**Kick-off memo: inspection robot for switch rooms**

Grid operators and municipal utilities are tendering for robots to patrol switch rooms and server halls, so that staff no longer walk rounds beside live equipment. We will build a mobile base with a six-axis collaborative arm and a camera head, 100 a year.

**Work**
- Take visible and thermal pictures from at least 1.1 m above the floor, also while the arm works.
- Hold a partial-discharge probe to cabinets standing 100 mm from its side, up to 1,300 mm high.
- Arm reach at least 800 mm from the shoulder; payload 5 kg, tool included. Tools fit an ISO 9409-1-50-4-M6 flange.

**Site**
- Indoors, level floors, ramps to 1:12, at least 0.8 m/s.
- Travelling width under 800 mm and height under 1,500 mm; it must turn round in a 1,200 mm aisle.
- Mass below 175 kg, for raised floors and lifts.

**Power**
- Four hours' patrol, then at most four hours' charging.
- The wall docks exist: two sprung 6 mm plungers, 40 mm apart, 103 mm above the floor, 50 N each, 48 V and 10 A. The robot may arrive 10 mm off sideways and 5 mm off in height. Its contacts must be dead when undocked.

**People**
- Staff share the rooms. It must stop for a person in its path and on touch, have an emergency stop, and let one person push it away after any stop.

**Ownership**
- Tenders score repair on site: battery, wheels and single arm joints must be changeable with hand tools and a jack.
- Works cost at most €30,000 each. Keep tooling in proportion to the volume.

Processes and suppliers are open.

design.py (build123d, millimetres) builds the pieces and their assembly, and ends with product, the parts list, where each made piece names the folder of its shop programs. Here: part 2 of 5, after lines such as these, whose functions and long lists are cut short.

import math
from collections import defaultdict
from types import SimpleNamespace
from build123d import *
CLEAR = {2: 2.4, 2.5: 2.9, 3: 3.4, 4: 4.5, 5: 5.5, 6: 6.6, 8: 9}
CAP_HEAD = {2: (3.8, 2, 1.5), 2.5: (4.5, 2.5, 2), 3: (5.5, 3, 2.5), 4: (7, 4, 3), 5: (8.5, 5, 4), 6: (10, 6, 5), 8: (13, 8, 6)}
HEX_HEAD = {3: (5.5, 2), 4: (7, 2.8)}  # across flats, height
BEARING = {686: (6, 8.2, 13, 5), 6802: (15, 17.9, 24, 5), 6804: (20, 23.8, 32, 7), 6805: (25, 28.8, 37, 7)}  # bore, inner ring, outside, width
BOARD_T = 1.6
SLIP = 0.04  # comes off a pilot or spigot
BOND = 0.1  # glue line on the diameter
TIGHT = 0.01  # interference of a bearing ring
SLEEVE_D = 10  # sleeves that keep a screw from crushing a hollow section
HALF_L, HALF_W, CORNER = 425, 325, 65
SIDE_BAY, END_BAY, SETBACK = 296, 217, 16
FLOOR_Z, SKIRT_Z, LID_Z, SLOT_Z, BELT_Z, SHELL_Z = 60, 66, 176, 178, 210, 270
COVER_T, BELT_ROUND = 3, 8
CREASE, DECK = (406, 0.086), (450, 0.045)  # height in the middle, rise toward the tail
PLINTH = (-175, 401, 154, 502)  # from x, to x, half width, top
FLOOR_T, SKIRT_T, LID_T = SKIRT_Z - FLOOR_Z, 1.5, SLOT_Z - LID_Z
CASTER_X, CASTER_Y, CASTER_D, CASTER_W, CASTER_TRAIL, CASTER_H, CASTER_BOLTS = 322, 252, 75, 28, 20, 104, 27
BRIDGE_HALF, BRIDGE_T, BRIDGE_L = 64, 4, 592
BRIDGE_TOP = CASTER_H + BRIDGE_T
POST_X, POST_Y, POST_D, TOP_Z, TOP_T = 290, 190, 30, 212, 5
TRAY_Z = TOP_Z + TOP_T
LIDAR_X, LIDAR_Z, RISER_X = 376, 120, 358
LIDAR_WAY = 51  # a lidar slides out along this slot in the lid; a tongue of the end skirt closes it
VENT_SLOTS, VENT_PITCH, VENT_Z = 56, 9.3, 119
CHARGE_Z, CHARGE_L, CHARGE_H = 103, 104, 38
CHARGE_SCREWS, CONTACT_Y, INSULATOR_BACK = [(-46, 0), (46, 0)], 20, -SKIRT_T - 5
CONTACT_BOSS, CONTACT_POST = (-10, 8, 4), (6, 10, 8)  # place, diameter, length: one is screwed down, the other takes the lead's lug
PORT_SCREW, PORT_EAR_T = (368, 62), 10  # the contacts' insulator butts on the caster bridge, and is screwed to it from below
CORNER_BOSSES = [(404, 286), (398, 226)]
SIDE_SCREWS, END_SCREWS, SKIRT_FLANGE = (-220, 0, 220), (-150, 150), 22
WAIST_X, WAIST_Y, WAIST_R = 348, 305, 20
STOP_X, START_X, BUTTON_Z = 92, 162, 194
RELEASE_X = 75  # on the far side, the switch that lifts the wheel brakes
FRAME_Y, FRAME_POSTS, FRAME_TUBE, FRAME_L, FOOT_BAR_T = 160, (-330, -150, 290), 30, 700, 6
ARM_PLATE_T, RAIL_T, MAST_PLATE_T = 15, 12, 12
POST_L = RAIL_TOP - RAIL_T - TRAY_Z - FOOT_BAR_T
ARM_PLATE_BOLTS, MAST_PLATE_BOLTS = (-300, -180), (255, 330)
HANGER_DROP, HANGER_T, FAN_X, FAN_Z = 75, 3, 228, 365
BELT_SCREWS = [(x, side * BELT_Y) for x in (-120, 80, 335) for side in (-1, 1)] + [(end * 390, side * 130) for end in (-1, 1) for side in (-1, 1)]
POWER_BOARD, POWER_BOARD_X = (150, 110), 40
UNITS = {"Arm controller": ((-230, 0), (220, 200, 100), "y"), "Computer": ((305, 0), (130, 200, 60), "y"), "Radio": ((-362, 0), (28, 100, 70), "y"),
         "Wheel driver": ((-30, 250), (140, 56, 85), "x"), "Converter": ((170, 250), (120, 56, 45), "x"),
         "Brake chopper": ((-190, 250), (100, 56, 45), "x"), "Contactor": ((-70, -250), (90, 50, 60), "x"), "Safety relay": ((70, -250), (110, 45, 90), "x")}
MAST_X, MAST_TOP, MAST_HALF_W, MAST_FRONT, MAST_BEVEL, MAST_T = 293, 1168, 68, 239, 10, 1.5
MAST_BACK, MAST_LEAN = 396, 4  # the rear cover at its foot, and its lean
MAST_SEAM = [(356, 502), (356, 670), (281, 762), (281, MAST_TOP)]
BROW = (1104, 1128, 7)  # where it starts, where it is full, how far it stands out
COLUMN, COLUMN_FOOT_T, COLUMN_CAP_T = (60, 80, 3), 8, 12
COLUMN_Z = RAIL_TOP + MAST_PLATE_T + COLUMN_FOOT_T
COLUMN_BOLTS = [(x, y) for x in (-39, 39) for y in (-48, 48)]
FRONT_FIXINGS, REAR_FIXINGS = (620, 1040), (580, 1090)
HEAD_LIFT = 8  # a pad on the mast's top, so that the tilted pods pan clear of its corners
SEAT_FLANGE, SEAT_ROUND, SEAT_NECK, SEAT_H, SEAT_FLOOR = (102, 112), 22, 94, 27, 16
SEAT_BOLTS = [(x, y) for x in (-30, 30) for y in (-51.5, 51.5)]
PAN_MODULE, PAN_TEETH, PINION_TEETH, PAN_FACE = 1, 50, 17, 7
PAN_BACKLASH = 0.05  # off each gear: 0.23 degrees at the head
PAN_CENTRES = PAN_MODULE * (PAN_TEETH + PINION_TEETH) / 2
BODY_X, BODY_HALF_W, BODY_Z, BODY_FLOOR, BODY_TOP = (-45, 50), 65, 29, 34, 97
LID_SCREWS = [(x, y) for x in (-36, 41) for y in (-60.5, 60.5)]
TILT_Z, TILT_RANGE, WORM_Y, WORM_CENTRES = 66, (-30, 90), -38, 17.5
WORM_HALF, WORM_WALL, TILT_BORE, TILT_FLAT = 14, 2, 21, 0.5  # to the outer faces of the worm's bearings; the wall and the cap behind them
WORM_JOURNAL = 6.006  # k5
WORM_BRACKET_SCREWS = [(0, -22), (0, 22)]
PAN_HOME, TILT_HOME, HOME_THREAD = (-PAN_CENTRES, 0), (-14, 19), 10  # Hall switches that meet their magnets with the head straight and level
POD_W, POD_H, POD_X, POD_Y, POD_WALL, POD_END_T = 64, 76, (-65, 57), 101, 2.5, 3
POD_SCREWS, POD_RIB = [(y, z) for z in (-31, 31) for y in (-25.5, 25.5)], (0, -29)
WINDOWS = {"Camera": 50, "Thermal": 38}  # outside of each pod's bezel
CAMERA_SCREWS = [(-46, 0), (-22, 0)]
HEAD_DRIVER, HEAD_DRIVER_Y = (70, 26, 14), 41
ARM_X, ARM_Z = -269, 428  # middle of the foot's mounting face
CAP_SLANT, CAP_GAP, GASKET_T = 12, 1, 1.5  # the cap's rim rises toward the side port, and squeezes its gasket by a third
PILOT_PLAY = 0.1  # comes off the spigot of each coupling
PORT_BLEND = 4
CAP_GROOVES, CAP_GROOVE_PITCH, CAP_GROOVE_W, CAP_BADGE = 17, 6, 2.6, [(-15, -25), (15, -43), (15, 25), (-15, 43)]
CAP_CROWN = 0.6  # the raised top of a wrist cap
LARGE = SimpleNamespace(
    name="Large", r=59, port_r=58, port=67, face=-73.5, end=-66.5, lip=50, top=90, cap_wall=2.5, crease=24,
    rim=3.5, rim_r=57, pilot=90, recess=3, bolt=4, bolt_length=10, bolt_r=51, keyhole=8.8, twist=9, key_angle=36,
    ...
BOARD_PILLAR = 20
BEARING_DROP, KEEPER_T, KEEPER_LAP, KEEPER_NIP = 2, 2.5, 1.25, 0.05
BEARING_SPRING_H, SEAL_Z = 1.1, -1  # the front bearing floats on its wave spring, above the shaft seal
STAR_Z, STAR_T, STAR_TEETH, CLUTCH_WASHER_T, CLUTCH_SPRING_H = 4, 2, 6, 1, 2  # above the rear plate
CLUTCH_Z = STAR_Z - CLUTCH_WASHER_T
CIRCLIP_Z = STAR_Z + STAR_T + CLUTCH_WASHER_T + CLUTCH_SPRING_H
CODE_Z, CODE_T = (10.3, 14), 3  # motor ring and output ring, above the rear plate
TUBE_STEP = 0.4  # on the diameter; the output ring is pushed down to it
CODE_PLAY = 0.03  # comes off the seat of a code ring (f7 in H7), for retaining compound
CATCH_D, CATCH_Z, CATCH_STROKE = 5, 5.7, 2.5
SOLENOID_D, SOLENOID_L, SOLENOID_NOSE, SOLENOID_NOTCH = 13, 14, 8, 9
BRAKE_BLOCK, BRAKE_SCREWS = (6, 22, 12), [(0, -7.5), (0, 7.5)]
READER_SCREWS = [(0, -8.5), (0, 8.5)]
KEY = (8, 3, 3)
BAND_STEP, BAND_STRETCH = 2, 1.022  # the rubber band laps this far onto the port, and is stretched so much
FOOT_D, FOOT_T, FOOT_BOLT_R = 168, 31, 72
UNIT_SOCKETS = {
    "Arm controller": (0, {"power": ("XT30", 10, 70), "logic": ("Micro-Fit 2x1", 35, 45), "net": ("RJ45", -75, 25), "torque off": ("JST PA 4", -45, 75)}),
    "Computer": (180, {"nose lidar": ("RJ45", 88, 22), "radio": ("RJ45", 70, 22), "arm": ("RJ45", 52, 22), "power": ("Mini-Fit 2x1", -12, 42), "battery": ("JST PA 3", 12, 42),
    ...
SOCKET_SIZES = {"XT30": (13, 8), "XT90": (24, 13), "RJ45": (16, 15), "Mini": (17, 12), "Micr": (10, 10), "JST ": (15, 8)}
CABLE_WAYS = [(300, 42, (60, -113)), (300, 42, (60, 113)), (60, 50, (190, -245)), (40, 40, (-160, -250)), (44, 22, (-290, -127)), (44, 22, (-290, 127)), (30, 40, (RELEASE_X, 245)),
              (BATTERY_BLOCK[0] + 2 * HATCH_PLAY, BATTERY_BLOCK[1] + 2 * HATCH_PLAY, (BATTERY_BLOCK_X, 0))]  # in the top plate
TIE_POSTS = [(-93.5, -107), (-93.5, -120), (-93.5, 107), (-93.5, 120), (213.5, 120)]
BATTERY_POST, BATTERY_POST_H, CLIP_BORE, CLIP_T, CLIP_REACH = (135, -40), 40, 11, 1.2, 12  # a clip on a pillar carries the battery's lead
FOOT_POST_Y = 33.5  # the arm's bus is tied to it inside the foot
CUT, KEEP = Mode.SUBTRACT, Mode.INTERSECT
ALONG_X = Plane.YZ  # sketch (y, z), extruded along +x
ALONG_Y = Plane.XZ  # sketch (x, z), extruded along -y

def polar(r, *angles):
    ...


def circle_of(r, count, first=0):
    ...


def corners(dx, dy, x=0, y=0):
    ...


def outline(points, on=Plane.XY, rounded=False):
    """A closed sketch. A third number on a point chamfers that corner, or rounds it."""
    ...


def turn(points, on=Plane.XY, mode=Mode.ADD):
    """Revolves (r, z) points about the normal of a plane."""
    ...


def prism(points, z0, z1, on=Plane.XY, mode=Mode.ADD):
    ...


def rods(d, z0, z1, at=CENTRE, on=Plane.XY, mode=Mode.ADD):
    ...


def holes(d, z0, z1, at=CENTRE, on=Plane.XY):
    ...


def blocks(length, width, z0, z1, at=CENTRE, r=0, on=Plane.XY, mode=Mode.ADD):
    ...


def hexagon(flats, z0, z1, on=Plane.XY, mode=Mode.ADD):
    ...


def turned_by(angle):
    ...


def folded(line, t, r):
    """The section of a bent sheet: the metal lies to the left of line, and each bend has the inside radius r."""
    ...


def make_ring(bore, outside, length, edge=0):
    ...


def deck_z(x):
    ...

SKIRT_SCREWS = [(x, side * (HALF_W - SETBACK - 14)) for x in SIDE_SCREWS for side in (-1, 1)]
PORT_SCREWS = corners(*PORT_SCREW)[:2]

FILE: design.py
def make_lidar():
    with BuildPart() as part:
        blocks(52, 60, 0, 54, r=6)
        turn([(0, 54), (24, 54), (24, 58), (19.5, 87, 2), (0, 87)])
        holes(4, 0, 8, [(RISER_X - LIDAR_X, -20), (RISER_X - LIDAR_X, 20)])
    return part.part


def make_skirt_corner():
    """An extrusion with two screw ports; turned over, it serves the other hand."""
    half, wall = (LID_Z - SKIRT_Z) / 2, 3
    x, y, inner = SIDE_BAY - HALF_L + CORNER, END_BAY - HALF_W + CORNER, CORNER - SETBACK - 3
    bosses = [(bx - HALF_L + CORNER, by - HALF_W + CORNER) for bx, by in CORNER_BOSSES]
    with BuildPart() as part:
        prism([(x, inner), (x + wall, inner), (x + wall, CORNER - wall), (CORNER - wall, CORNER - wall, CORNER - wall), (CORNER - wall, y + wall), (inner - 12, y + wall), (inner - 12, y),
               (CORNER, y, 1), (CORNER, CORNER, CORNER), (x, CORNER, 1)], -half, half)
        rods(11, -half, half, bosses)
        blocks(10, wall, -half, half, [(bosses[0][0] + 8.5, bosses[0][1])])
        blocks(wall, 6, -half, half, [(bosses[1][0], y + 4)])
        holes(3.4, -half, half, bosses)
    return part.part


SKIRT_H = LID_Z - SKIRT_Z
SKIRT_LINE = [(SKIRT_FLANGE, SKIRT_H), (0, SKIRT_H), (0, 0), (SKIRT_FLANGE, 0)]


def make_side_skirt():
    half = SIDE_BAY - 0.5
    with BuildPart() as part:
        prism(folded(SKIRT_LINE, SKIRT_T, SKIRT_T), -half, half, ALONG_X)
        blocks(90, 30, 0, 4, [(-half, 15), (half, 15)], mode=CUT)  # clears the caster bridges
        blocks(4.5, 60, -SKIRT_T, 0, [(VENT_PITCH * (k - (VENT_SLOTS - 1) / 2), VENT_Z - SKIRT_Z) for k in range(VENT_SLOTS)], on=ALONG_Y, mode=CUT)
        holes(3.3, 0, SKIRT_T, [(x, 14) for x in SIDE_SCREWS if x])
        holes(2.8, SKIRT_H - SKIRT_T, SKIRT_H, [(x, 14) for x in SIDE_SCREWS])
    return part.part


END_SKIRT_LINE = [(0, SKIRT_H + LID_T), *SKIRT_LINE[2:]]


def make_end_skirt(port):
    with BuildPart() as part:
        prism(folded(END_SKIRT_LINE, SKIRT_T, SKIRT_T), 0.5 - END_BAY, END_BAY - 0.5, ALONG_X)
        blocks(END_BAY, 10, SKIRT_H, SKIRT_H + LID_T, [(side * (END_BAY + LIDAR_WAY - 1.5) / 2, 0) for side in (-1, 1)], mode=CUT)
        holes(3.3, 0, SKIRT_T, [(x, 14) for x in END_SCREWS])
        if port:
            blocks(CHARGE_L - 20, CHARGE_H - 12, -SKIRT_T, 0, [(0, CHARGE_Z - SKIRT_Z)], CHARGE_H, ALONG_Y, CUT)
            holes(CLEAR[3], -SKIRT_T, 0, [(x, CHARGE_Z - SKIRT_Z) for x, _ in CHARGE_SCREWS], ALONG_Y)
    return part.part


def make_charge_bezel():
    with BuildPart() as part:
        blocks(CHARGE_L, CHARGE_H, 0, 8, r=CHARGE_H)
        blocks(CHARGE_L - 20, CHARGE_H - 12, 0, 8, r=CHARGE_H, mode=CUT)
        chamfer(part.faces().sort_by(Axis.Z)[-1].edges(), 2)
        holes(3, 0, 5.5, CHARGE_SCREWS)
    return part.part


def contact_face(play=0):
    return [(-18 - play, -11 - play, 1), (20 + play, -11 - play, 10.5), (20 + play, 11 + play, 10.5), (-18 - play, 11 + play, 1)]


CONTACTS = [Rot(0, 0, angle) * Pos(CONTACT_Y, 0, 0) for angle in (0, 180)]


def make_charge_insulator():
    """Takes the dock's push past the skirt: its ribs butt on the caster bridge's leg and its ears lie on the bridge"""
    (boss, boss_d, boss_l), (post, post_d, _) = CONTACT_BOSS, CONTACT_POST
    skirt, half, low = HALF_L - SETBACK, CHARGE_L / 2, -CHARGE_H / 2
    leg, screws, seat, lug_way = CASTER_X + BRIDGE_HALF - skirt, PORT_SCREW[0] - skirt, BRIDGE_TOP - CHARGE_Z, 7
    top, ear = seat + PORT_EAR_T, 2 * (PORT_SCREW[1] - half)
    side = [(half, low, 6), (half, lug_way), (half + ear, lug_way), (half + ear, top)]
    with BuildPart() as part:
        prism(side + [(-x, *rest) for x, *rest in side[::-1]], leg, -SKIRT_T)
        blocks(CHARGE_L, 2 * lug_way, leg, INSULATOR_BACK, [(end * (half + 4), 0) for end in (-1, 1)], 3, mode=CUT)  # the lugs lie in here
        blocks(ear, top - seat, screws - ear / 2, leg, [(y, (top + seat) / 2) for _, y in PORT_SCREWS])
        holes(3.5, -top, -seat, [(y, screws) for _, y in PORT_SCREWS], ALONG_Y)
        blocks(CHARGE_L - 20.8, CHARGE_H - 12.8, -SKIRT_T, 3.5, r=CHARGE_H)
        holes(CLEAR[3], INSULATOR_BACK, 0, CHARGE_SCREWS)
        for pocket in map(Plane, CONTACTS):
            prism(contact_face(0.2), 0, 4, pocket, CUT)
            holes(post_d + 0.4, INSULATOR_BACK, 0, [(post, 0)], pocket)
            holes(boss_d + 0.4, -boss_l - 0.2, 0, [(boss, 0)], pocket)
            holes(CLEAR[3], INSULATOR_BACK, 0, [(boss, 0)], pocket)
    return part.part


def make_charge_contact():
    with BuildPart() as part:
        prism(contact_face(), 0, 4)
        for (x, d, length), thread in ((CONTACT_BOSS, 3), (CONTACT_POST, 4)):
            rods(d, -length, 0, [(x, 0)])
            holes(thread, -length, 2.5, [(x, 0)])
    return part.part


def make_skirt_lid():
    with BuildPart() as part:
        blocks(2 * HALF_L, 2 * HALF_W, 0, LID_T, r=CORNER)
        blocks(2 * SIDE_BAY, 2 * SETBACK, 0, LID_T, [(0, -HALF_W), (0, HALF_W)], mode=CUT)
        blocks(2 * SETBACK, 2 * END_BAY, 0, LID_T, [(-HALF_L, 0), (HALF_L, 0)], mode=CUT)
        blocks(2 * WAIST_X - 36, 2 * WAIST_Y - 40, 0, LID_T, r=20, mode=CUT)
        blocks(LIDAR_WAY + 100, LIDAR_WAY, 0, LID_T, [(end * (LIDAR_X + 50), 0) for end in (-1, 1)], LIDAR_WAY, mode=CUT)
        holes(4.2, 0, LID_T, SKIRT_SCREWS)
    return part.part


WAIST_LINE = [(-WAIST_X, -0.5), (-WAIST_X, -WAIST_Y), (WAIST_X, -WAIST_Y), (WAIST_X, -0.5)]
BUTTONS = {"Stop button": (STOP_X, -1), "Start button": (START_X, -1), "Release switch": (RELEASE_X, 1)}


def make_waist_wall(side):
    with BuildPart() as part:
        prism(folded(WAIST_LINE, 2, WAIST_R - 2), 0, TOP_Z - SLOT_Z - 0.5)
        holes(22.3, WAIST_Y - 2, WAIST_Y, [(-side * x, BUTTON_Z - SLOT_Z) for x, on in BUTTONS.values() if on == side], ALONG_Y)  # IEC 60947-5-1
    return part.part


def make_stop_button():
    """Its head stands outside the belt, also when it is pressed."""
    with BuildPart() as part:
        turn([(0, -32), (10, -32), (10, -14), (11, -14), (11, 0), (14, 0), (14, 4, 1), (9, 4), (9, 24), (15.5, 26), (15.5, 34, 2.5), (0, 35)])
    return part.part


def make_start_button():
    with BuildPart() as part:
        turn([(0, -32), (10, -32), (10, -14), (11, -14), (11, 0), (12, 0), (12, 7), (15, 7, 1), (15, 16, 1.5), (12, 16), (12, 15), (11.5, 15), (11.5, 17, 0.5), (0, 17)])
        hexagon(28, 0, 4)
        holes(5, 7, 16, circle_of(16.5, 12, 15))  # fluted rim
    return part.part


def make_release_switch():
    """Its knob stays under the belt, out of the way of a knock"""
    with BuildPart() as part:
        turn([(0, -32), (10, -32), (10, -14), (11, -14), (11, 0), (14, 0), (14, 6, 1), (0, 6)])
        blocks(7, 24, 6, 19, r=3)
    return part.part


def unit_ears(name):
    _, (length, width, _), along = UNITS[name]
    return [(side * (length / 2 + 7), 0) if along == "x" else (0, side * (width / 2 + 7)) for side in (-1, 1)]


def socket_plane(unit, name):
    (length, width, _), (angle, sockets) = UNITS[unit][1], UNIT_SOCKETS[unit]
    return Plane(Rot(0, 0, angle) * Pos((width if angle % 180 else length) / 2, *sockets[name][1:]) * ALONG_X.location)


def make_tie_mount():
    with BuildPart() as part:
        blocks(19, 19, 0, 1.5, r=2)
        blocks(9, 6, 1.5, 5)
        blocks(5, 6, 1.5, 3.5, mode=CUT)
    return part.part


CLIP_EYE = (CLIP_REACH, CLIP_BORE / 2)


def make_cable_clip():
    with BuildPart() as part:
        blocks(10, CLIP_REACH + 5, 0, 2 * CLIP_T, [(0, (CLIP_REACH - 5) / 2)])
        rods(CLIP_BORE + 2 * CLIP_T, -5, 5, [CLIP_EYE], ALONG_X)
        holes(CLIP_BORE, -5, 5, [CLIP_EYE], ALONG_X)
        holes(CLEAR[4], 0, 2 * CLIP_T)
    return part.part


def make_grommet():
    with BuildPart() as part:
        turn([(1.5, -1.5), (5.5, -1.5, 1), (5.5, 0), (4.5, 0), (4.5, FLOOR_T), (5.5, FLOOR_T), (5.5, FLOOR_T + 1.5, 1), (1.5, FLOOR_T + 1.5)])
    return part.part


def make_unit(name):
    _, (length, width, height), along = UNITS[name]
    with BuildPart() as part:
        blocks(length + 28 * (along == "x"), width + 28 * (along == "y"), 0, 3, r=3)
        blocks(length, width, 0, height, r=3)
        holes(CLEAR[4], 0, 3, unit_ears(name))
        for socket, (family, _, _) in UNIT_SOCKETS[name][1].items():
            blocks(*SOCKET_SIZES[family[:4]], 0, 2, on=socket_plane(name, socket))
        if length > 115:  # cooling fins
            blocks(4, width, height - 6, height, [(x, 0) for x in range(-20, length // 2 - 8, 10)], mode=CUT)
    return part.part


POWER_BOARD_HOLES = corners(POWER_BOARD[0] / 2 - 5, POWER_BOARD[1] / 2 - 5) + [(0, 0)]


def make_power_board():
    with BuildPart() as part:
        blocks(*POWER_BOARD, 0, BOARD_T, r=3)
        holes(3.2, 0, BOARD_T, POWER_BOARD_HOLES)
    return part.part


def make_top_plate():
    with BuildPart() as part:
        blocks(2 * HALF_L - 12, 2 * HALF_W - 12, 0, TOP_T, r=CORNER - 6)
        for length, width, at in CABLE_WAYS:
            blocks(length, width, 0, TOP_T, [at], 10, mode=CUT)
        holes(CLEAR[8], 0, TOP_T, corners(POST_X, POST_Y))
        holes(5, 0, TOP_T, BELT_SCREWS)
        holes(4, 0, TOP_T, [(x + dx, y + dy) for name, ((x, y), _, _) in UNITS.items() for dx, dy in unit_ears(name)] + [BATTERY_POST])
        holes(3, 0, TOP_T, [(POWER_BOARD_X + x, y) for x, y in POWER_BOARD_HOLES] + TIE_POSTS)
    return part.part


def make_foot_bar():
    with BuildPart() as part:
        blocks(FRAME_L, 65, 0, FOOT_BAR_T, [(0, 12.5)])
        holes(CLEAR[8], 0, FOOT_BAR_T, [(-POST_X, POST_Y - FRAME_Y), (POST_X, POST_Y - FRAME_Y)])
    return part.part


def hanger_z(x):
    return deck_z(x) - COVER_T - HANGER_DROP * math.hypot(1, DECK[1])


def make_frame_post():
    with BuildPart() as part:
        blocks(FRAME_TUBE, FRAME_TUBE, 0, POST_L, r=4)
        blocks(FRAME_TUBE - 4, FRAME_TUBE - 4, 0, POST_L, r=2, mode=CUT)
        holes(SLEEVE_D + 0.2, -FRAME_TUBE, FRAME_TUBE, [(0, hanger_z(x) - TRAY_Z - FOOT_BAR_T) for x in FRAME_POSTS[1:]], ALONG_Y)
    return part.part


def make_frame_rail():
    with BuildPart() as part:
        blocks(FRAME_L, FRAME_TUBE, 0, RAIL_T)
        holes(8, 0, RAIL_T, [(x, 0) for x in ARM_PLATE_BOLTS + MAST_PLATE_BOLTS])
    return part.part


def make_lacing_bar():
    """A ladder for cable ties, with a rung at every 10 mm of x."""
    with BuildPart() as part:
        blocks(FRAME_POSTS[2] - FRAME_POSTS[1] - FRAME_TUBE, 20, 0, 3, [(sum(FRAME_POSTS[1:]) / 2, 0)])
        blocks(5, 10, 0, 3, [(x, 0) for x in range(-125, 205, 10)], 1, mode=CUT)
    return part.part


FAN_SCREWS = [(-25, -25), (25, 25)]


def make_fan_plate():
    with BuildPart() as part:
        blocks(72, 72, -2, 3, r=2)
        holes(57, -2, 3)
        holes(4, -2, 3, FAN_SCREWS)
    return part.part


def make_fan():
    with BuildPart() as part:
        blocks(60, 60, 0, 25, r=4)
        holes(57, 0, 25)
        rods(26, 0, 24)
        for k in range(7):
            blocks(19, 1.5, -12, 12, [(20, 0)], on=Plane(Rot(0, 0, 360 * k / 7) * Pos(0, 0, 12) * Rot(35, 0, 0)))
        holes(CLEAR[4], 0, 25, corners(25, 25))
    return part.part


def make_arm_plate():
    with BuildPart() as part:
        prism([(-84, -175, 10), (102, -175, 10), (102, 175, 10), (-84, 175, 10)], 0, ARM_PLATE_T)
        holes(60, 0, ARM_PLATE_T)
        holes(3, ARM_PLATE_T - 9, ARM_PLATE_T, [(0, FOOT_POST_Y)])
        holes(8, 0, ARM_PLATE_T, circle_of(FOOT_BOLT_R, 4, 45))
        holes(5.99, 0, ARM_PLATE_T, polar(FOOT_BOLT_R, 90, 270))
        bolts = [(x - ARM_X, side * FRAME_Y) for x in ARM_PLATE_BOLTS for side in (-1, 1)]
        holes(CLEAR[8], 0, ARM_PLATE_T, bolts)
        holes(15, ARM_PLATE_T - 8, ARM_PLATE_T, bolts)
    return part.part


def make_mast_plate():
    with BuildPart() as part:
        blocks(116, 348, 0, MAST_PLATE_T, r=8)
        holes(40, 0, MAST_PLATE_T)
        holes(6, 0, MAST_PLATE_T, COLUMN_BOLTS)
        holes(CLEAR[8], 0, MAST_PLATE_T, [(x - MAST_X, side * FRAME_Y) for x in MAST_PLATE_BOLTS for side in (-1, 1)])
    return part.part


# ---------------------------------------------------------------- mast and head


def make_column():
    depth, width, wall = COLUMN
    length = MAST_TOP - COLUMN_CAP_T - COLUMN_Z
    with BuildPart() as part:
        blocks(depth, width, 0, length)
        blocks(depth - 2 * wall, width - 2 * wall, 0, length, mode=CUT)
        holes(SLEEVE_D + 0.2, -depth, depth, [(0, z - COLUMN_Z) for z in FRONT_FIXINGS], ALONG_X)
    return part.part


def make_column_foot():
    with BuildPart() as part:
        blocks(98, 116, 0, COLUMN_FOOT_T, r=10)
        holes(40, 0, COLUMN_FOOT_T)
        holes(CLEAR[6], 0, COLUMN_FOOT_T, COLUMN_BOLTS)
    return part.part


def make_column_cap():
    """Closes the covers from above; z = 0 is the top of its pad."""
    front, rear, half = MAST_FRONT + 2 - MAST_X, 53, MAST_HALF_W - 2
    with BuildPart() as part:
        extrude(outline([(front, -half, MAST_BEVEL), (rear, -half, 2), (rear, half, 2), (front, half, MAST_BEVEL)], Plane.XY.offset(-HEAD_LIFT)), COLUMN_CAP_T, dir=(0, 0, -1))
        blocks(*SEAT_FLANGE, -HEAD_LIFT, 0, r=SEAT_ROUND)
        holes(42.1, -7, 0)  # centres the slip ring
        holes(20, -COLUMN_CAP_T - HEAD_LIFT, 0)
        holes(3, -COLUMN_CAP_T - HEAD_LIFT, 0, polar(17.5, 0, 180))
        holes(4, -COLUMN_CAP_T - HEAD_LIFT, 0, SEAT_BOLTS)
    return part.part


FRONT_COVER_LINE = [(130, MAST_HALF_W), (MAST_BEVEL, MAST_HALF_W), (0, MAST_HALF_W - MAST_BEVEL), (0, MAST_BEVEL - MAST_HALF_W), (MAST_BEVEL, -MAST_HALF_W), (130, -MAST_HALF_W)]
REAR_COVER_LINE = [(-130, -MAST_HALF_W), (0, -MAST_HALF_W), (0, MAST_HALF_W), (-130, MAST_HALF_W)]
FRONT_COVER, REAR_COVER = Pos(MAST_FRONT, 0, PLINTH[3]), Pos(MAST_BACK, 0, PLINTH[3]) * Rot(0, -MAST_LEAN, 0)


def make_mast_cover(line, frame, side):
    """A channel, trimmed to the front (-1) or the rear (1) of the stepped seam."""
    seam = [(x + 0.3 * side, max(z, PLINTH[3] + 0.6)) for x, z in MAST_SEAM]
    with BuildPart() as part:
        prism(folded(line, MAST_T, 2), -20, MAST_TOP - PLINTH[3] + 20)
        prism([*seam, (MAST_X + 150 * side, MAST_TOP), (MAST_X + 150 * side, seam[0][1])], -100, 100, Plane(frame.inverse() * ALONG_Y.location), KEEP)
        if side > 0:
            holes(CLEAR[4], -MAST_T, 0, [(0, z - PLINTH[3]) for z in REAR_FIXINGS], ALONG_X)
    return part.part


def make_brow():
    """Carries the front and both bevels of the mast forward."""
    start, full, out = BROW
    half = MAST_HALF_W - MAST_BEVEL
    plan = lambda k: [(MAST_BEVEL - 1, MAST_HALF_W), (MAST_BEVEL - k, MAST_HALF_W), (-k, half), (-k, -half), (MAST_BEVEL - k, -MAST_HALF_W), (MAST_BEVEL - 1, -MAST_HALF_W)]
    with BuildPart() as part:
        loft([outline(plan(k), Plane.XY.offset(z - start)) for k, z in ((1.2, start), (out, full), (out, MAST_TOP))], ruled=True)
        prism(folded(FRONT_COVER_LINE, MAST_T, 2)[:len(FRONT_COVER_LINE)], 0, MAST_TOP - start, mode=CUT)
    return part.part


COVER_BOSS_L = MAST_X - COLUMN[0] / 2 - MAST_FRONT - MAST_T


def make_cover_boss():
    with BuildPart() as part:
        rods(40, 0, COVER_BOSS_L)
        holes(5, COVER_BOSS_L - 14, COVER_BOSS_L)
    return part.part


def stay_length(z):
    """From the rear cover to the column, square to the cover."""
    return round((MAST_BACK - (z - PLINTH[3]) * math.sin(math.radians(MAST_LEAN)) - MAST_X - COLUMN[0] / 2) / math.cos(math.radians(MAST_LEAN)) - MAST_T, 2)


def make_stay(z):
    with BuildPart() as part:
        rods(16, -stay_length(z) - 2, 0, on=ALONG_X)
        split(bisect_by=Plane(Pos(-stay_length(z), 0, 0) * Rot(0, 90 + MAST_LEAN, 0)))
        holes(4, -12, 0, on=ALONG_X)
    return part.part


PAN_GEAR_SCREWS, SPINDLE_SCREWS, HUB_SCREWS = circle_of(19.5, 3, 60), circle_of(17, 3, 60), circle_of(14, 3, 60)
PAN_GEAR_DOWELS = polar(19.5, 90, 270)


def make_pan_seat():
    with BuildPart() as part:
        blocks(*SEAT_FLANGE, 0, 5, r=SEAT_ROUND)
        blocks(SEAT_NECK, SEAT_NECK, 0, SEAT_H, r=6)
        holes(88, SEAT_FLOOR, SEAT_H)
        holes(28, 0, SEAT_FLOOR)
        holes(32 - TIGHT, 0, 7)  # two bearings 6804
        holes(32 - TIGHT, SEAT_FLOOR - 7, SEAT_FLOOR)
        holes(3, SEAT_FLOOR - 8, SEAT_FLOOR, PAN_GEAR_SCREWS)
        holes(3 - TIGHT, SEAT_FLOOR - 6, SEAT_FLOOR, PAN_GEAR_DOWELS)
        holes(6 + BOND, SEAT_FLOOR - 3, SEAT_FLOOR, [PAN_HOME])
        holes(CLEAR[4], 0, 5, SEAT_BOLTS)
    return part.part


def gear_outline(teeth, module=PAN_MODULE, backlash=PAN_BACKLASH):
    """Involute teeth of 20 degrees, the first one on +x."""
    pitch = module * teeth / 2
    base, root, tip = pitch * math.cos(math.radians(20)), pitch - 1.25 * module, pitch + module
    involute = lambda r: math.tan(math.acos(min(base / r, 1))) - math.acos(min(base / r, 1))
    half = lambda r: math.degrees((math.pi * module / 2 - backlash) / (2 * pitch) + involute(pitch) - involute(r))
    at = lambda r, k, side: polar(r, 360 * k / teeth + side * half(r))[0]
    start = max(base, root)
    with BuildSketch() as sketch:
        with BuildLine():
            for k in range(teeth):
                ThreePointArc(at(start, k, -1), at(pitch, k, -1), at(tip, k, -1))
                Line(at(tip, k, -1), at(tip, k, 1))
                ThreePointArc(at(tip, k, 1), at(pitch, k, 1), at(start, k, 1))
                gap = [at(root, k, 1), at(root, k + 1, -1)]
                Polyline(*([at(start, k, 1), *gap, at(start, k + 1, -1)] if base > root else gap))
        make_face()
    return sketch.sketch


def make_pan_gear():
    with BuildPart() as part:
        extrude(gear_outline(PAN_TEETH), PAN_FACE, dir=(0, 0, 1))
        holes(28, 0, PAN_FACE)
        holes(CLEAR[3], 0, PAN_FACE, PAN_GEAR_SCREWS)
        holes(3.02, 0, PAN_FACE, PAN_GEAR_DOWELS)
    return part.part


def make_pan_pinion():
    with BuildPart() as part:
        extrude(gear_outline(PINION_TEETH), PAN_FACE - 1, dir=(0, 0, 1))
        rods(12, 0, 12)
        holes(4.02, 0, 12)
        holes(3, 0, 6, [(0, 9)], ALONG_X)
    return part.part


def make_pan_spindle():
    fit = (20 + TIGHT) / 2
    with BuildPart() as part:
        turn([(7.5, -3.5, 0.8), (fit, -3.5, 0.5), (fit, -1.3), (9.5, -1.3), (9.5, 0), (fit, 0), (fit, SEAT_FLOOR), (11.7, SEAT_FLOOR), (11.7, BODY_FLOOR),  # groove for DIN 471
              (21, BODY_FLOOR, 0.3), (21, BODY_FLOOR + 3, 0.3), (7.5, BODY_FLOOR + 3, 1)])
        holes(CLEAR[3], BODY_FLOOR, BODY_FLOOR + 3, SPINDLE_SCREWS)
    return part.part


def countersinks(d, at, on):
    """Clearance holes for ISO 10642 screws whose heads lie flush with the plane."""
    for x, y in at:
        turn([(0, -14), (CLEAR[d] / 2, -14), (CLEAR[d] / 2, CLEAR[d] / 2 - 1.12 * d), (1.12 * d, 0), (0, 0)], Plane(on.location * Pos(x, y, 0)), CUT)


MOTOR_SCREWS = [(0, -8.5), (0, 8.5)]
WORM = Pos(0, WORM_Y, TILT_Z + WORM_CENTRES) * Rot(0, 90, 0)  # z runs along the worm to its motor
TILT_MOTOR_FACE = WORM_HALF + WORM_WALL
DRIVER_SCREWS = [(-25, 0), (25, 0)]


def make_head_body():
    length, middle, axis = BODY_X[1] - BODY_X[0], [(sum(BODY_X) / 2, 0)], [(0, TILT_Z)]
    with BuildPart() as part:
        blocks(length, 2 * BODY_HALF_W, BODY_Z, BODY_TOP, middle, 4)
        blocks(length - 6, 2 * BODY_HALF_W - 16, BODY_FLOOR, BODY_TOP, middle, 11, mode=CUT)
        holes(23.5, BODY_Z, BODY_FLOOR)
        holes(3, BODY_Z, BODY_FLOOR, SPINDLE_SCREWS)
        holes(10, BODY_Z, BODY_FLOOR, [(PAN_CENTRES, 0)])
        holes(CLEAR[2], BODY_Z, BODY_FLOOR, [(PAN_CENTRES, y) for _, y in MOTOR_SCREWS])
        countersinks(3, DRIVER_SCREWS, Plane(Pos(0, HEAD_DRIVER_Y, BODY_Z) * Rot(180, 0, 0)))
        holes(3, BODY_TOP - 9, BODY_TOP, LID_SCREWS)
        holes(TILT_BORE, -BODY_HALF_W, BODY_HALF_W, axis, ALONG_Y)
        holes(24 - TIGHT, BODY_HALF_W - 5, BODY_HALF_W, axis, ALONG_Y)  # two bearings 6802
        holes(24 - TIGHT, -BODY_HALF_W, 5 - BODY_HALF_W, axis, ALONG_Y)
        countersinks(3, WORM_BRACKET_SCREWS, Plane(Pos(0, -BODY_HALF_W, TILT_Z) * ALONG_Y.location))
        holes(5, -BODY_HALF_W, 0, [(TILT_HOME[0], TILT_Z + TILT_HOME[1])], ALONG_Y)
        holes(5, BODY_Z, BODY_FLOOR, [PAN_HOME])
    return part.part

def make_worm_bracket():
    """Its spigot enters the tilt bore, and so sets the centres; it holds the worm's two bearings 686 and pilots the motor."""
    wall, axis, middle = BODY_HALF_W - 8, [(0, TILT_Z)], WORM_WALL / 2
    with BuildPart() as part:
        blocks(2 * WORM_HALF + WORM_WALL, 55, wall - 9, wall, [(middle, TILT_Z + 0.5)], 2, ALONG_Y)
        blocks(2 * WORM_HALF + WORM_WALL, 22, -WORM_Y - 12, wall, [(middle, TILT_Z + 17)], 2, ALONG_Y)
        rods(TILT_BORE - SLIP, wall, wall + 2.5, axis, ALONG_Y)
        holes(16, 0, BODY_HALF_W, axis, ALONG_Y)
        holes(27, 0, wall - 9, axis, ALONG_Y)
        holes(BEARING[686][2], -WORM_HALF, WORM_HALF, on=Plane(WORM))
        holes(10, WORM_HALF, TILT_MOTOR_FACE, on=Plane(WORM))
        holes(CLEAR[2], -WORM_HALF, TILT_MOTOR_FACE, MOTOR_SCREWS, Plane(WORM))
        holes(3, wall - 8, wall, [(x, TILT_Z + z) for x, z in WORM_BRACKET_SCREWS], ALONG_Y)
    return part.part


def make_worm_cap():
    with BuildPart() as part:
        blocks(16, 23, 0, WORM_WALL, r=3)
        holes(10, 0, WORM_WALL)
        holes(CLEAR[2], 0, WORM_WALL, MOTOR_SCREWS)
    return part.part


def make_head_lid():
    with BuildPart() as part:
        blocks(BODY_X[1] - BODY_X[0], 2 * BODY_HALF_W, 0, 3, [(sum(BODY_X) / 2, 0)], 4)
        countersinks(3, LID_SCREWS, Plane.XY.offset(3))
    return part.part


POD_INSIDE = POD_Y - POD_W / 2 + POD_WALL
SHAFT_HALF, TILT_SHAFT_D = POD_INSIDE + 8, 14.98  # it slides into its bearings
TILT_FLATS, ON_FLAT = (4 - SHAFT_HALF, WORM_Y + 10, SHAFT_HALF - 4), TILT_SHAFT_D / 2 - TILT_FLAT  # under the set screws of both pods and the worm wheel


def make_tilt_shaft():
    with BuildPart() as part:
        rods(TILT_SHAFT_D, -SHAFT_HALF, SHAFT_HALF, on=ALONG_X)
        holes(11, -SHAFT_HALF, SHAFT_HALF, on=ALONG_X)
        blocks(40, 8, 0, 8, [(8, 0)], 4, mode=CUT)  # the cameras' leads go in here
        blocks(8, 2, -8, 8, [(x, TILT_FLAT - TILT_SHAFT_D / 2 - 1) for x in TILT_FLATS], mode=CUT)
    return part.part


def make_pod_hub():
    """z = 0 lies against the inside of the pod's wall; the nose bears on the tilt bearing."""
    nose = BODY_HALF_W - POD_INSIDE
    with BuildPart() as part:
        turn([(7.52, nose, 0.2), (8.9, nose, 0.2), (8.9, 0), (18, 0, 0.3), (18, 8, 0.3), (7.52, 8, 0.3)])
        holes(3, 0, 8, HUB_SCREWS)
        holes(4, 0, 18, [(0, 4)], ALONG_X)
    return part.part


POD_HUB = Plane(Pos(0, POD_W / 2 - POD_WALL, 0) * Rot(90, 0, 0))


def make_pod(side):
    """An extrusion with a screw boss in each corner and a rib for the camera; the origin is on the tilt axis."""
    y, z = POD_W / 2 - POD_WALL, POD_H / 2 - POD_WALL
    half = [(3.5, -25, 1), (3.5, -z, 1), (y - 7.5, -z, 1), (y - 7.5, 8 - z, 3), (y, 8 - z, 1), (y, z - 8, 1), (y - 7.5, z - 8, 3), (y - 7.5, z, 1)]
    with BuildPart() as part:
        blocks(POD_W, POD_H, *POD_X, r=6, on=ALONG_X)
        prism(half + [(-a, b, r) for a, b, r in half[::-1]], *POD_X, ALONG_X, CUT)
        holes(3, POD_X[1] - 9, POD_X[1], POD_SCREWS, ALONG_X)
        holes(4, POD_X[0], POD_X[0] + 10, POD_SCREWS[:2] if side < 0 else [POD_RIB], ALONG_X)
        holes(18, -POD_WALL, 0, on=POD_HUB)
        for x, k in HUB_SCREWS:
            turn([(0, 0), (1.7, 0), (1.7, 1.66 - POD_WALL), (3.36, -POD_WALL), (0, -POD_WALL)], Plane(POD_HUB.location * Pos(x, k, 0)), CUT)
        countersinks(3, CAMERA_SCREWS, Plane(Pos(0, 0, -POD_H / 2) * Rot(180, 0, 0)))
        if side > 0:
            holes(6 + BOND, -POD_WALL, 0, [TILT_HOME], POD_HUB)
            mirror(about=Plane.XZ, mode=Mode.REPLACE)
    return part.part


def make_faceplate(kind):
    with BuildPart() as part:
        blocks(POD_W, POD_H, 0, POD_END_T, r=6)
        holes(WINDOWS[kind] - 2.7, 0, POD_END_T)
        holes(CLEAR[4], 0, POD_END_T, POD_SCREWS[:2] if kind == "Camera" else [POD_RIB])
    return part.part


def make_pod_back():
    with BuildPart() as part:
        blocks(POD_W, POD_H, 0, POD_END_T, r=6)
        holes(CLEAR[3], 0, POD_END_T, POD_SCREWS)
    return part.part


def make_bezel(kind):
    r = WINDOWS[kind] / 2
    with BuildPart() as part:
        turn([(r - 2.95, -1.5), (r, -1.5, 0.6), (r, 0), (r - 1.5, 0), (r - 1.5, 2.8, 0.3), (r - 4.5, 2.8), (r - 4.5, 1), (r - 2.95, 1)])
    return part.part


SHIELD_LINE = [(POD_W / 2 + 1, POD_H / 2 - 14), (POD_W / 2 + 1, POD_H / 2 + 1), (8 - POD_W / 2, POD_H / 2 + 1)]


def make_sun_shield():
    half = (POD_X[1] - POD_X[0]) / 2 + POD_END_T
    with BuildPart() as part:
        prism(folded(SHIELD_LINE, 1, 5), -half, half, ALONG_X)
    return part.part


def make_camera():
    with BuildPart() as part:
        blocks(40, 47, -54, -14, [(0, -1.5)], 3, ALONG_X)
        rods(28, -64, -54, on=ALONG_X)
        holes(3, -25, -17, CAMERA_SCREWS)
    return part.part


def make_pan_motor():
    with BuildPart() as part:
        turn([(2.05, -3), (4.98, -3), (4.98, 0), (11, 0), (11, 52, 1), (0, 52), (0, 12.1), (4.05, 12.1), (4.05, 7.9), (2.05, 7.9)])
        holes(2, 0, 5, MOTOR_SCREWS)
    return part.part


def make_pan_motor_shaft():
    with BuildPart() as part:
        turn([(0, -17), (2, -17), (2, 8), (4, 8), (4, 12), (0, 12)])
        blocks(2, 4, -17, -5, [(2.5, 0)], mode=CUT)
    return part.part


def make_tilt_motor():
    with BuildPart() as part:
        turn([(1.55, -1.5), (4.98, -1.5), (4.98, 0), (11, 0), (11, 30, 1), (0, 30), (0, 22.1), (6.05, 22.1), (6.05, 5.9), (1.55, 5.9)])
        holes(2, 0, 5, MOTOR_SCREWS)
    return part.part


def make_tilt_motor_shaft():
    with BuildPart() as part:
        turn([(0, -10), (1.5, -10), (1.5, 6), (6, 6), (6, 22), (0, 22)])
        blocks(2, 4, -10, -1.6, [(2, 0)], mode=CUT)
    return part.part


def make_worm():
    half = [(4.9, 7, 0.3), (4, 7), (4, WORM_HALF - BEARING[686][3]), (WORM_JOURNAL / 2, WORM_HALF - BEARING[686][3]), (WORM_JOURNAL / 2, WORM_HALF, 0.3), (0, WORM_HALF)]
    with BuildPart() as part:
        turn([(r, -z, *edge) for r, z, *edge in half[::-1]] + half)
        flat_bore(3 + SLIP, 0.5, WORM_HALF - 9, WORM_HALF)
    return part.part


def make_home_switch():
    with BuildPart() as part:
        rods(5, -HOME_THREAD, 0)
        hexagon(7, 0, 4)
    return part.part


def make_worm_wheel():
    with BuildPart() as part:
        turn([(7.52, -3), (12.5, -3), (12.5, 3), (11.5, 3), (11.5, 14), (7.52, 14)])
        holes(3, 0, 11.5, [(0, 10)], ALONG_X)
    return part.part


def make_slip_ring():
    with BuildPart() as part:
        turn([(0, -7), (21, -7), (21, -5), (6.25, -5), (6.25, 22), (2.55, 22), (2.55, 18.1), (4.05, 18.1), (4.05, -0.1), (0, -0.1)])
        holes(CLEAR[3], -7, -5, polar(17.5, 0, 180))
    return part.part


def make_slip_ring_rotor():
    with BuildPart() as part:
        turn([(0, 0), (4, 0), (4, 18), (2.5, 18), (2.5, 30, 0.5), (0, 30)])
    return part.part


def make_head_driver():
    with BuildPart() as part:
        blocks(*HEAD_DRIVER[:2], 0, HEAD_DRIVER[2], r=2)
        holes(3, 0, 7, DRIVER_SCREWS)
    return part.part


# ---------------------------------------------------------------- arm: joint modules


def port_plane(m):
    return Plane((m.port, 0, 0), (0, 0, 1), (1, 0, 0))


def rim_plane(m):
    return Plane(Pos(0, 0, m.lip) * Rot(0, -CAP_SLANT, 0))


def key_radius(m):
    return m.rim_r - KEY[0] / 2 - 0.1


def key_slot(m, on):
    blocks(2 * KEY[0] + 0.4, KEY[1] + 0.02, -KEY[2] / 2, KEY[2] / 2, [(m.rim_r, 0)], KEY[1], Plane(on.location * Rot(0, 0, m.key_angle)), CUT)


def port_face(m, on=Plane.XY):
    """The tapped half of a coupling, cut into a face: pilot recess, screw ring, band seat and key slot."""
    turn([(0, -m.recess), (m.pilot / 2, -m.recess), (m.pilot / 2, -0.4), (m.pilot / 2 + 0.4, 0), (0, 0)], on, CUT)
    turn([(m.rim_r, 0), (m.rim_r, -BAND_STEP), (m.r + 1, -BAND_STEP), (m.r + 1, 0)], on, CUT)
    holes(m.bolt, m.rim - m.bolt_length - 2.5, 0, polar(m.bolt_r, *m.bolt_angles), on)
    key_slot(m, on)


def keyholes(m):
    """The other half: the screws' heads pass the wide ends, and a twist seats them."""
    holes(m.keyhole, 0, m.rim, polar(m.bolt_r, *(a + m.twist for a in m.bolt_angles)))
    with BuildSketch() as slots:
        for a in m.bolt_angles:
            seat, entry = (Vector(*p) for p in polar(m.bolt_r, a, a + m.twist))
            SlotCenterPoint((seat + entry) / 2, seat, CLEAR[m.bolt])
    extrude(slots.sketch, m.rim, dir=(0, 0, 1), mode=CUT)
    key_slot(m, Plane.XY)


def housing_body(m, stock=0):
    """Barrel and side port, with stock on the two faces that are machined."""
    with BuildPart() as relief:
        with BuildSketch(ALONG_Y):
            with Locations((0, m.end - stock)):
                Ellipse(0.85 * m.r, m.crease + stock)
        extrude(amount=m.r + 1, both=True)
        holes(2 * m.r - 1.2, m.end - 2 * m.crease, 0)
    with BuildPart() as part:
        rods(2 * m.r, m.end - stock, m.top)
        rods(2 * m.port_r, -m.port, stock, on=port_plane(m))
        fillet(part.edges().filter_by(GeomType.BSPLINE), PORT_BLEND)
        split(bisect_by=rim_plane(m), keep=Keep.BOTTOM)
        add(relief.part, mode=CUT)
    return part.part


def port_hollows(m, stock=0):
    """Pockets between the port's ribs, and the channel by which the wires climb to the board."""
    with BuildPart() as part:
        with BuildSketch(port_plane(m).offset(stock)) as pockets:
            Circle(m.pilot / 2 - 1.5)
            Circle(m.rib_ring, mode=CUT)
            for k in range(m.ribs // 2):
                Rectangle(m.pilot, 2.5, rotation=(k + 0.5) * 360 / m.ribs, mode=CUT)
            Rectangle(m.r, m.channel + 5, align=(Align.MIN, Align.CENTER), mode=CUT)
            fillet(pockets.vertices(), 1)
        extrude(amount=-(m.port + stock) + 0.3 * m.r)
        holes(2 * m.r, m.end, m.top)
        reach = m.seat + 0.8 * m.channel
        blocks(reach + m.channel / 2, m.channel, m.stator / 2 + 3 - m.port, stock, [((reach - m.channel / 2) / 2, 0)], m.channel / 2, port_plane(m))
    return part.part


def housing_bore(m):
    """(r, z) of the stepped bore: reducer, front plate's pilot, stator seat, room for brake and board."""
    gear = m.plate_d / 2 + 0.5
    return [(gear + 0.6, m.end), (gear, m.end + 0.6), (gear, m.shoulder), (m.neck / 2, m.shoulder, 0.5), (m.neck / 2, m.stator_z[0]),
            (m.stator / 2, m.stator_z[0]), (m.stator / 2, m.seat, 0.5), (m.room / 2, m.seat), (m.room / 2, m.top)]


def plate_screws(m):
    """Two screws hold the front plate while the rotor goes in and when the reducer is off."""
    return circle_of(m.plate_screw_r, 2, 720 / m.gear_bolts)


def make_housing(m):
    with BuildPart() as part:
        add(housing_body(m))
        add(port_hollows(m), mode=CUT)
        turn([(0, m.end), *housing_bore(m), (0, m.top)], mode=CUT)
        port_face(m, port_plane(m))
        holes(m.gear_bolt, m.shoulder, m.shoulder + 2.5 * m.gear_bolt, circle_of(m.gear_r, m.gear_bolts, 180 / m.gear_bolts))
        holes(3, m.seat - 9, m.seat, polar(m.pillar_r, *m.pillar_angles))
        holes(3, m.shoulder, m.shoulder + 9, plate_screws(m))
    return part.part


def cap_seat(m):
    return m.deck + BOARD_PILLAR + BOARD_T + m.cap_pillar


def cap_room(m):
    low, waist, r = m.lip - m.r / 3, m.lip + m.r / 4, m.r - m.cap_wall
    with BuildPart() as part:
        revolve(outline([(0, low), (r + 0.5, low), (r, waist), (r - 1.5, m.top - m.cap_wall, 2), (0, m.top - m.cap_wall)], Plane.XZ, rounded=True), Axis.Z)
    return part.part


def make_cap(m):
    screws, low, waist = polar(m.pillar_r, *m.pillar_angles), m.lip - m.r / 3, m.lip + m.r / 4
    with BuildPart() as bead:
        turn([(0, low), (m.r + 1.7, low), (m.r + 0.9, m.top), (0, m.top)])
        split(bisect_by=rim_plane(m).offset(4), keep=Keep.BOTTOM)
        chamfer(bead.faces().sort_by(Axis.Z)[-1].edges(), 1)
    with BuildPart() as part:
        revolve(outline([(0, low), (m.r + 0.5, low), (m.r, waist), (m.r - 1.5, m.top, m.r / 12), (0, m.top)], Plane.XZ, rounded=True), Axis.Z)
        add(bead.part)
        add(cap_room(m), mode=CUT)
        split(bisect_by=rim_plane(m).offset(CAP_GAP), keep=Keep.TOP)
        for x, y in screws:
            turn([(0, cap_seat(m)), (4.4, cap_seat(m)), (4.7, m.top - 1.5), (0, m.top - 1.5)], Plane((x, y, 0)))
            turn([(0, cap_seat(m)), (1.8, cap_seat(m)), (1.7, m.top - 4), (3.1, m.top - 4), (3.2, m.top), (0, m.top)], Plane((x, y, 0)), CUT)
        if m is LARGE:  # ribbed top round a plain badge
            with BuildSketch(Plane.XY.offset(m.top)):
                with GridLocations(CAP_GROOVE_PITCH, 0, CAP_GROOVES, 1):
                    Rectangle(CAP_GROOVE_W, 2 * m.r)
                Circle(m.r - 7, mode=KEEP)
                Polygon(*CAP_BADGE, align=None, mode=CUT)
                with Locations(*screws):
                    Circle(5, mode=CUT)
            extrude(amount=-1, mode=CUT)
        else:  # raised top, notched round the screws
            with BuildSketch(Plane.XY.offset(m.top)):
                Circle(m.r - 6)
                with Locations(*screws):
                    Circle(5, mode=CUT)
            extrude(amount=CAP_CROWN)
    return part.part


def make_output_flange(m):
    spigot, back = m.recess - 0.5, m.hub_z - m.face
    with BuildPart() as part:
        turn([(m.tube / 2 - m.tube_wall, -spigot, 0.8), ((m.pilot - PILOT_PLAY) / 2, -spigot, 0.4), ((m.pilot - PILOT_PLAY) / 2, 0), (m.rim_r, 0, 0.3), (m.rim_r, m.rim, 0.3),
              (m.hub / 2, m.rim), (m.hub / 2, back, 0.5), (m.tube / 2, back, 0.5), (m.tube / 2, 0), (m.tube / 2 - m.tube_wall, 0)])
        keyholes(m)
        bolts = circle_of(m.hub_r, m.hub_bolts)
        holes(CLEAR[m.hub_bolt], -spigot, back, bolts)
        holes(CAP_HEAD[m.hub_bolt][0] + 1, -spigot, m.hub_bolt - spigot + 0.3, bolts)
    return part.part


def make_front_plate(m):
    seat, width = BEARING[m.bearing][2:]  # G6: the outer ring floats
    top, rim, pilot = m.stator_z[0] - m.shoulder, m.plate_d / 2, (m.neck - SLIP) / 2
    floor = top - width - BEARING_SPRING_H
    with BuildPart() as part:
        turn([(m.seal / 2, 2.5 - m.plate, 0.4), (m.gear_pilot / 2, 2.5 - m.plate), (m.gear_pilot / 2, -m.plate, 0.4), (rim, -m.plate, 0.4), (rim, 0, 0.6), (pilot, 0),
              (pilot, 3, 0.5), (seat / 2 + 3, 3), (seat / 2 + 3, top - 0.5, 0.4), (seat / 2, top - 0.5, 0.4), (seat / 2, floor), (m.seal / 2, floor)])
        holes(CLEAR[m.gear_bolt], -m.plate, 0, circle_of(m.gear_r, m.gear_bolts, 180 / m.gear_bolts))
        countersinks(3, [(x, -y) for x, y in plate_screws(m)], Plane(Pos(0, 0, -m.plate) * Rot(180, 0, 0)))
    return part.part


def brake_place(m):
    return Rot(0, 0, m.brake_angle) * Pos(m.star + 0.5 + BRAKE_BLOCK[0] / 2, 0, 0)


def reader_place(m):
    return Rot(0, 0, m.reader_angle) * Pos(m.star + 5.5, 0, 0)


def plate_notches(m):
    """Angle, inner end and width of each notch in the rear plate."""
    pilot = (m.stator - SLIP) / 2
    return {"bus wires": (0, pilot + 1, m.channel), "motor leads": (m.lead_angle, pilot - 8, 11), "solenoid": (m.brake_angle, m.star + 5, SOLENOID_NOTCH)}


def keeper_screws(m):
    return polar(m.keeper_r, *m.pillar_angles)


def rear_bearing_z(m):
    return m.deck - BEARING_DROP - BEARING[m.bearing][3]


def make_rear_plate(m):
    seat, under = BEARING[m.bearing][2], rear_bearing_z(m) - m.seat + KEEPER_NIP  # H6: the outer ring stands proud, so that the keeper grips it
    t, rim, pilot = m.deck - m.seat, m.room / 2 - 1.5, (m.stator - SLIP) / 2
    with BuildPart() as part:
        turn([(seat / 2, under, 0.3), (pilot - 2, under), (pilot - 2, -2.5, 0.3), (pilot, -2.5, 0.5), (pilot, 0), (rim, 0, 0.4), (rim, t, 0.4), (m.seal / 2, t, 0.3),
              (m.seal / 2, t - BEARING_DROP), (seat / 2, t - BEARING_DROP)])
        holes(CLEAR[3], 0, t, polar(m.pillar_r, *m.pillar_angles))
        countersinks(2.5, keeper_screws(m), Plane.XY.offset(t))
        for angle, start, width in plate_notches(m).values():
            blocks(40, width, -3, t, [(start + 20, 0)], width / 2, turned_by(angle), CUT)
        holes(3, -3, t, BRAKE_SCREWS, Plane(brake_place(m)))
        holes(2, -3, t, READER_SCREWS, Plane(reader_place(m)))
    return part.part


def make_keeper(m):
    with BuildPart() as part:
        rods(m.keeper, 0, KEEPER_T)
        holes(BEARING[m.bearing][2] - 2 * KEEPER_LAP, 0, KEEPER_T)
        holes(2.5, 0, KEEPER_T, keeper_screws(m))
    return part.part


def wave_z(m):
    """Where the wave generator begins and ends."""
    back = m.shoulder - m.plate
    return back - m.wave, back


def make_rotor_shaft(m):
    journal, land, _, width = BEARING[m.bearing]
    (z0, z1), (a, b), clip, tail = wave_z(m), m.stator_z, m.deck + CIRCLIP_Z, m.deck + CODE_Z[0] + CODE_T
    bore, end, seat, code, rear = m.shaft_bore / 2, m.shaft_end / 2, m.magnet_seat / 2, (m.shaft_end - CODE_PLAY) / 2, m.deck - BEARING_DROP
    fit, groove, lip, bush = (journal + TIGHT) / 2, m.circlip[0] / 2, clip + m.circlip[2], m.bush[0] / 2  # journals k5
    with BuildPart() as part:
        turn([(bore, z0), (end, z0, 0.3), (end, z1), (fit, z1, 0.3), (fit, a), (land / 2 - 0.2, a), (land / 2 - 0.2, a + 1), (seat + 1.5, a + 1), (seat + 1.5, a + 3), (seat, a + 3),
              (seat, b - 2, 0.5), (land / 2 - 0.2, b - 2), (land / 2 - 0.2, rear - width), (fit, rear - width), (fit, rear - 0.2, 0.2), (end, rear - 0.2),
              (end, clip - 0.1), (groove, clip - 0.1), (groove, lip), (code, lip), (code, tail, 0.3), (bush, tail), (bush, tail - m.bush[1]), (bore, tail - m.bush[1])])
        for start, stop in ((z0, z1), (m.deck + CLUTCH_Z - 1, tail)):  # flats drive the wave generator and the clutch washers
            blocks(4, m.shaft_end, start, stop, [(end - m.flat + 2, 0)], mode=CUT)
    return part.part


def flat_bore(d, flat, z0, z1):
    with BuildSketch(Plane.XY.offset(z0)) as sketch:
        Circle(d / 2)
        with Locations((d / 2 - flat + 2, 0)):
            Rectangle(4, d, mode=CUT)
    extrude(sketch.sketch, z1 - z0, dir=(0, 0, 1), mode=CUT)


def make_brake_star(m):
    with BuildPart() as part:
        with BuildSketch() as star:
            Circle(m.star_hub / 2)
            for k in range(STAR_TEETH // 2):
                Rectangle(2 * m.star + 4, m.star / 4, rotation=m.brake_angle + (k + 0.5) * 360 / STAR_TEETH)
            fillet(star.vertices(), 0.8)
            Circle(m.star, mode=KEEP)
        extrude(amount=STAR_T)
        holes(m.shaft_end + 2 * BOND, 0, STAR_T)
    return part.part


def make_clutch_seat(m):
    """Stands on the rear bearing's inner ring, so that the clutch spring's force stays in the shaft."""
    bore, neck, top = (m.shaft_end + SLIP) / 2, BEARING[m.bearing][1] / 2 - 0.2, BEARING_DROP + CLUTCH_Z
    with BuildPart() as part:
        turn([(bore, 0, 0.2), (neck, 0, 0.2), (neck, top - 2), (m.clutch / 2, top - 2, 0.2), (m.clutch / 2, top, 0.2), (bore, top, 0.2)])
    return part.part


def make_clutch_washer(m):
    with BuildPart() as part:
        rods(m.clutch, 0, CLUTCH_WASHER_T)
        flat_bore(m.shaft_end + BOND, m.flat, 0, CLUTCH_WASHER_T)
    return part.part


def make_brake_block():
    """Grips the solenoid's nose just outside the star, and takes the bolt's side load."""
    length, width, height = BRAKE_BLOCK
    with BuildPart() as part:
        blocks(length, width, 0, height)
        holes(SOLENOID_NOSE, -length, length, [(0, CATCH_Z)], ALONG_X)
        holes(CLEAR[3], 0, height, BRAKE_SCREWS)
    return part.part


def wire_tube_length(m):
    return m.deck + BOARD_PILLAR + 1.5 - m.face


def make_wire_tube(m):
    """Ground; its free end runs in a bush in the rotor shaft, right under the output ring."""
    bore, journal, seat, step = m.tube / 2 - m.tube_wall, (m.tube - SLIP) / 2, (m.tube - TUBE_STEP - CODE_PLAY) / 2, m.deck + CODE_Z[1] - m.face
    with BuildPart() as part:
        turn([(bore, 0), (journal, 0), (journal, step), (seat, step), (seat, wire_tube_length(m)), (bore, wire_tube_length(m))])
    return part.part


def make_liner(m):
    """Keeps the twisting wires off the metal edges of tube and flange."""
    outside = m.tube - 2 * m.tube_wall - BOND
    return make_ring(outside - 1, outside, wire_tube_length(m) + m.recess + 0.5)


def band_width(m):
    return m.end - m.face + BAND_STEP - 0.6


def band_bore(m):
    return round(2 * m.rim_r / BAND_STRETCH, 1)


def make_band(m):
    return make_ring(band_bore(m), 2 * m.r, band_width(m))


def make_slider(m):
    """A split ring under the band, which closes the gap to the turning housing."""
    with BuildPart() as part:
        rods(2 * m.rim_r, 0, m.slider)
        holes(2 * m.bolt_r + m.keyhole + 0.2, 0, m.slider)
        blocks(10, 0.6, 0, m.slider, [(m.rim_r, 0)], mode=CUT)
    return part.part


def make_gasket(m):
    stretch = 1 / math.cos(math.radians(CAP_SLANT))
    with BuildPart() as part:
        with BuildSketch():
            Ellipse(stretch * m.r, m.r)
            Ellipse(stretch * m.room / 2, m.room / 2, mode=CUT)
        extrude(amount=GASKET_T)
    return part.part


def board_notches(m):
    """Angle and width of the gaps by which wires climb past the board's edge."""
    return [(0, m.channel), (m.brake_angle, 8), (m.lead_angle, 9), (m.reader_angle, 8)]


def board_holes(m):
    """For the pillars; then for the two posts to which the bus is tied, beside the tube and at the notch."""
    return polar(m.pillar_r, *m.pillar_angles) + polar(m.tube / 2 + 5.5, m.bus_angle) + [(m.board_r - m.notch - 4, 0)]


def make_bus_post(height):
    with BuildPart() as part:
        hexagon(HEX_HEAD[3][0], 0, height)
        holes(3, 0, height)
    return part.part


def make_drive_board(m):
    with BuildPart() as part:
        rods(2 * m.board_r, 0, BOARD_T)
        holes(m.tube + 2, 0, BOARD_T)
        holes(3.2, 0, BOARD_T, board_holes(m))
        for angle, width in board_notches(m):
            blocks(2 * m.notch, width, 0, BOARD_T, [(m.board_r, 0)], 2, turned_by(angle), CUT)
    return part.part


# Bought parts of a joint; the reducer and the stator are in the module's own coordinates


def cup_z(m):
    """Where the cup rises from the bearing's inner ring."""
    return m.hub_z + 12 - (m.cup - m.hub) / 2


def make_reducer_case(m):
    """Circular spline with the outer ring of the crossed roller bearing."""
    back = m.shoulder - m.plate
    with BuildPart() as part:
        turn([(m.hub / 2 + 0.1, m.hub_z + 1), (m.gear_body / 2, m.hub_z + 1, 0.5), (m.gear_body / 2, back - m.gear_flange_t), (m.gear_flange / 2, back - m.gear_flange_t, 0.5),
              (m.gear_flange / 2, back, 0.5), ((m.gear_pilot - SLIP) / 2, back), ((m.gear_pilot - SLIP) / 2, back + 2, 0.4), (m.cup / 2 + 0.1, back + 2),
              (m.cup / 2 + 0.1, cup_z(m) + 0.1), (m.hub / 2 + 4.2, m.hub_z + 8), (m.hub / 2 + 0.1, m.hub_z + 3.9)])
        holes(CLEAR[m.gear_bolt], back - m.gear_flange_t, back, circle_of(m.gear_r, m.gear_bolts, 180 / m.gear_bolts))
    return part.part


def make_flexspline(m):
    """Flexible cup with the bearing's inner ring: the output."""
    floor = wave_z(m)[0] - 2
    with BuildPart() as part:
        turn([(m.tube / 2 + 0.05, m.hub_z), (m.hub / 2, m.hub_z), (m.hub / 2, m.hub_z + 4), (m.hub / 2 + 4, m.hub_z + 8), (m.cup / 2, cup_z(m)), (m.cup / 2, wave_z(m)[1]),
              (m.cup / 2 - 0.8, wave_z(m)[1]), (m.cup / 2 - 0.8, floor), (m.tube / 2 + 0.05, floor)])
        holes(m.hub_bolt, m.hub_z, m.hub_z + 2 * m.hub_bolt, circle_of(m.hub_r, m.hub_bolts))
    return part.part


def make_wave_generator(m):
    with BuildPart() as part:
        rods(m.cup - 2, *wave_z(m))
        flat_bore(m.shaft_end + SLIP, m.flat, *wave_z(m))
    return part.part


def make_stator(m):
    """Laminated stack with its potted end windings."""
    a, b = m.stator_z
    with BuildPart() as part:
        turn([(m.stator_bore / 2 + 2, a), ((m.stator + m.shrink) / 2, a, 0.8), ((m.stator + m.shrink) / 2, b - 3), (m.stator / 2 - 1, b - 3), (m.stator / 2 - 1, b, 1),
              (m.stator_bore / 2 + 2, b), (m.stator_bore / 2, b - 3), (m.stator_bore / 2, a + 3)])
    return part.part


def make_shaft_seal(m):
    return make_ring(BEARING[m.bearing][0], m.seal + 0.3, m.seal_width)


def make_magnet_ring(m):
    return make_ring(m.magnet_seat + SLIP, m.stator_bore - 1, m.stator_z[1] - m.stator_z[0] - 6, 0.3)


def make_solenoid():
    """Its threaded nose is the bolt's guide bush."""
    face, axis = BRAKE_BLOCK[0] / 2, [(0, CATCH_Z)]
    with BuildPart() as part:
        rods(SOLENOID_NOSE, -face, face, axis, ALONG_X)
        rods(SOLENOID_D, face, face + SOLENOID_L, axis, ALONG_X)
        chamfer(part.faces().sort_by(Axis.X)[-1].edges(), 0.8)
        holes(CATCH_D + 0.1, -face, face + 2, axis, ALONG_X)
        holes(7.1, face + 2, face + 8 + CATCH_STROKE, axis, ALONG_X)
    return part.part


def make_catch():
    """The solenoid's bolt, drawn pulled back: without current its spring puts it between the star's teeth."""
    face, axis = BRAKE_BLOCK[0] / 2, [(0, CATCH_Z)]
    with BuildPart() as part:
        rods(CATCH_D, -face, face + 2 + CATCH_STROKE, axis, ALONG_X)
        rods(7, face + 2 + CATCH_STROKE, face + 8 + CATCH_STROKE, axis, ALONG_X)
    return part.part
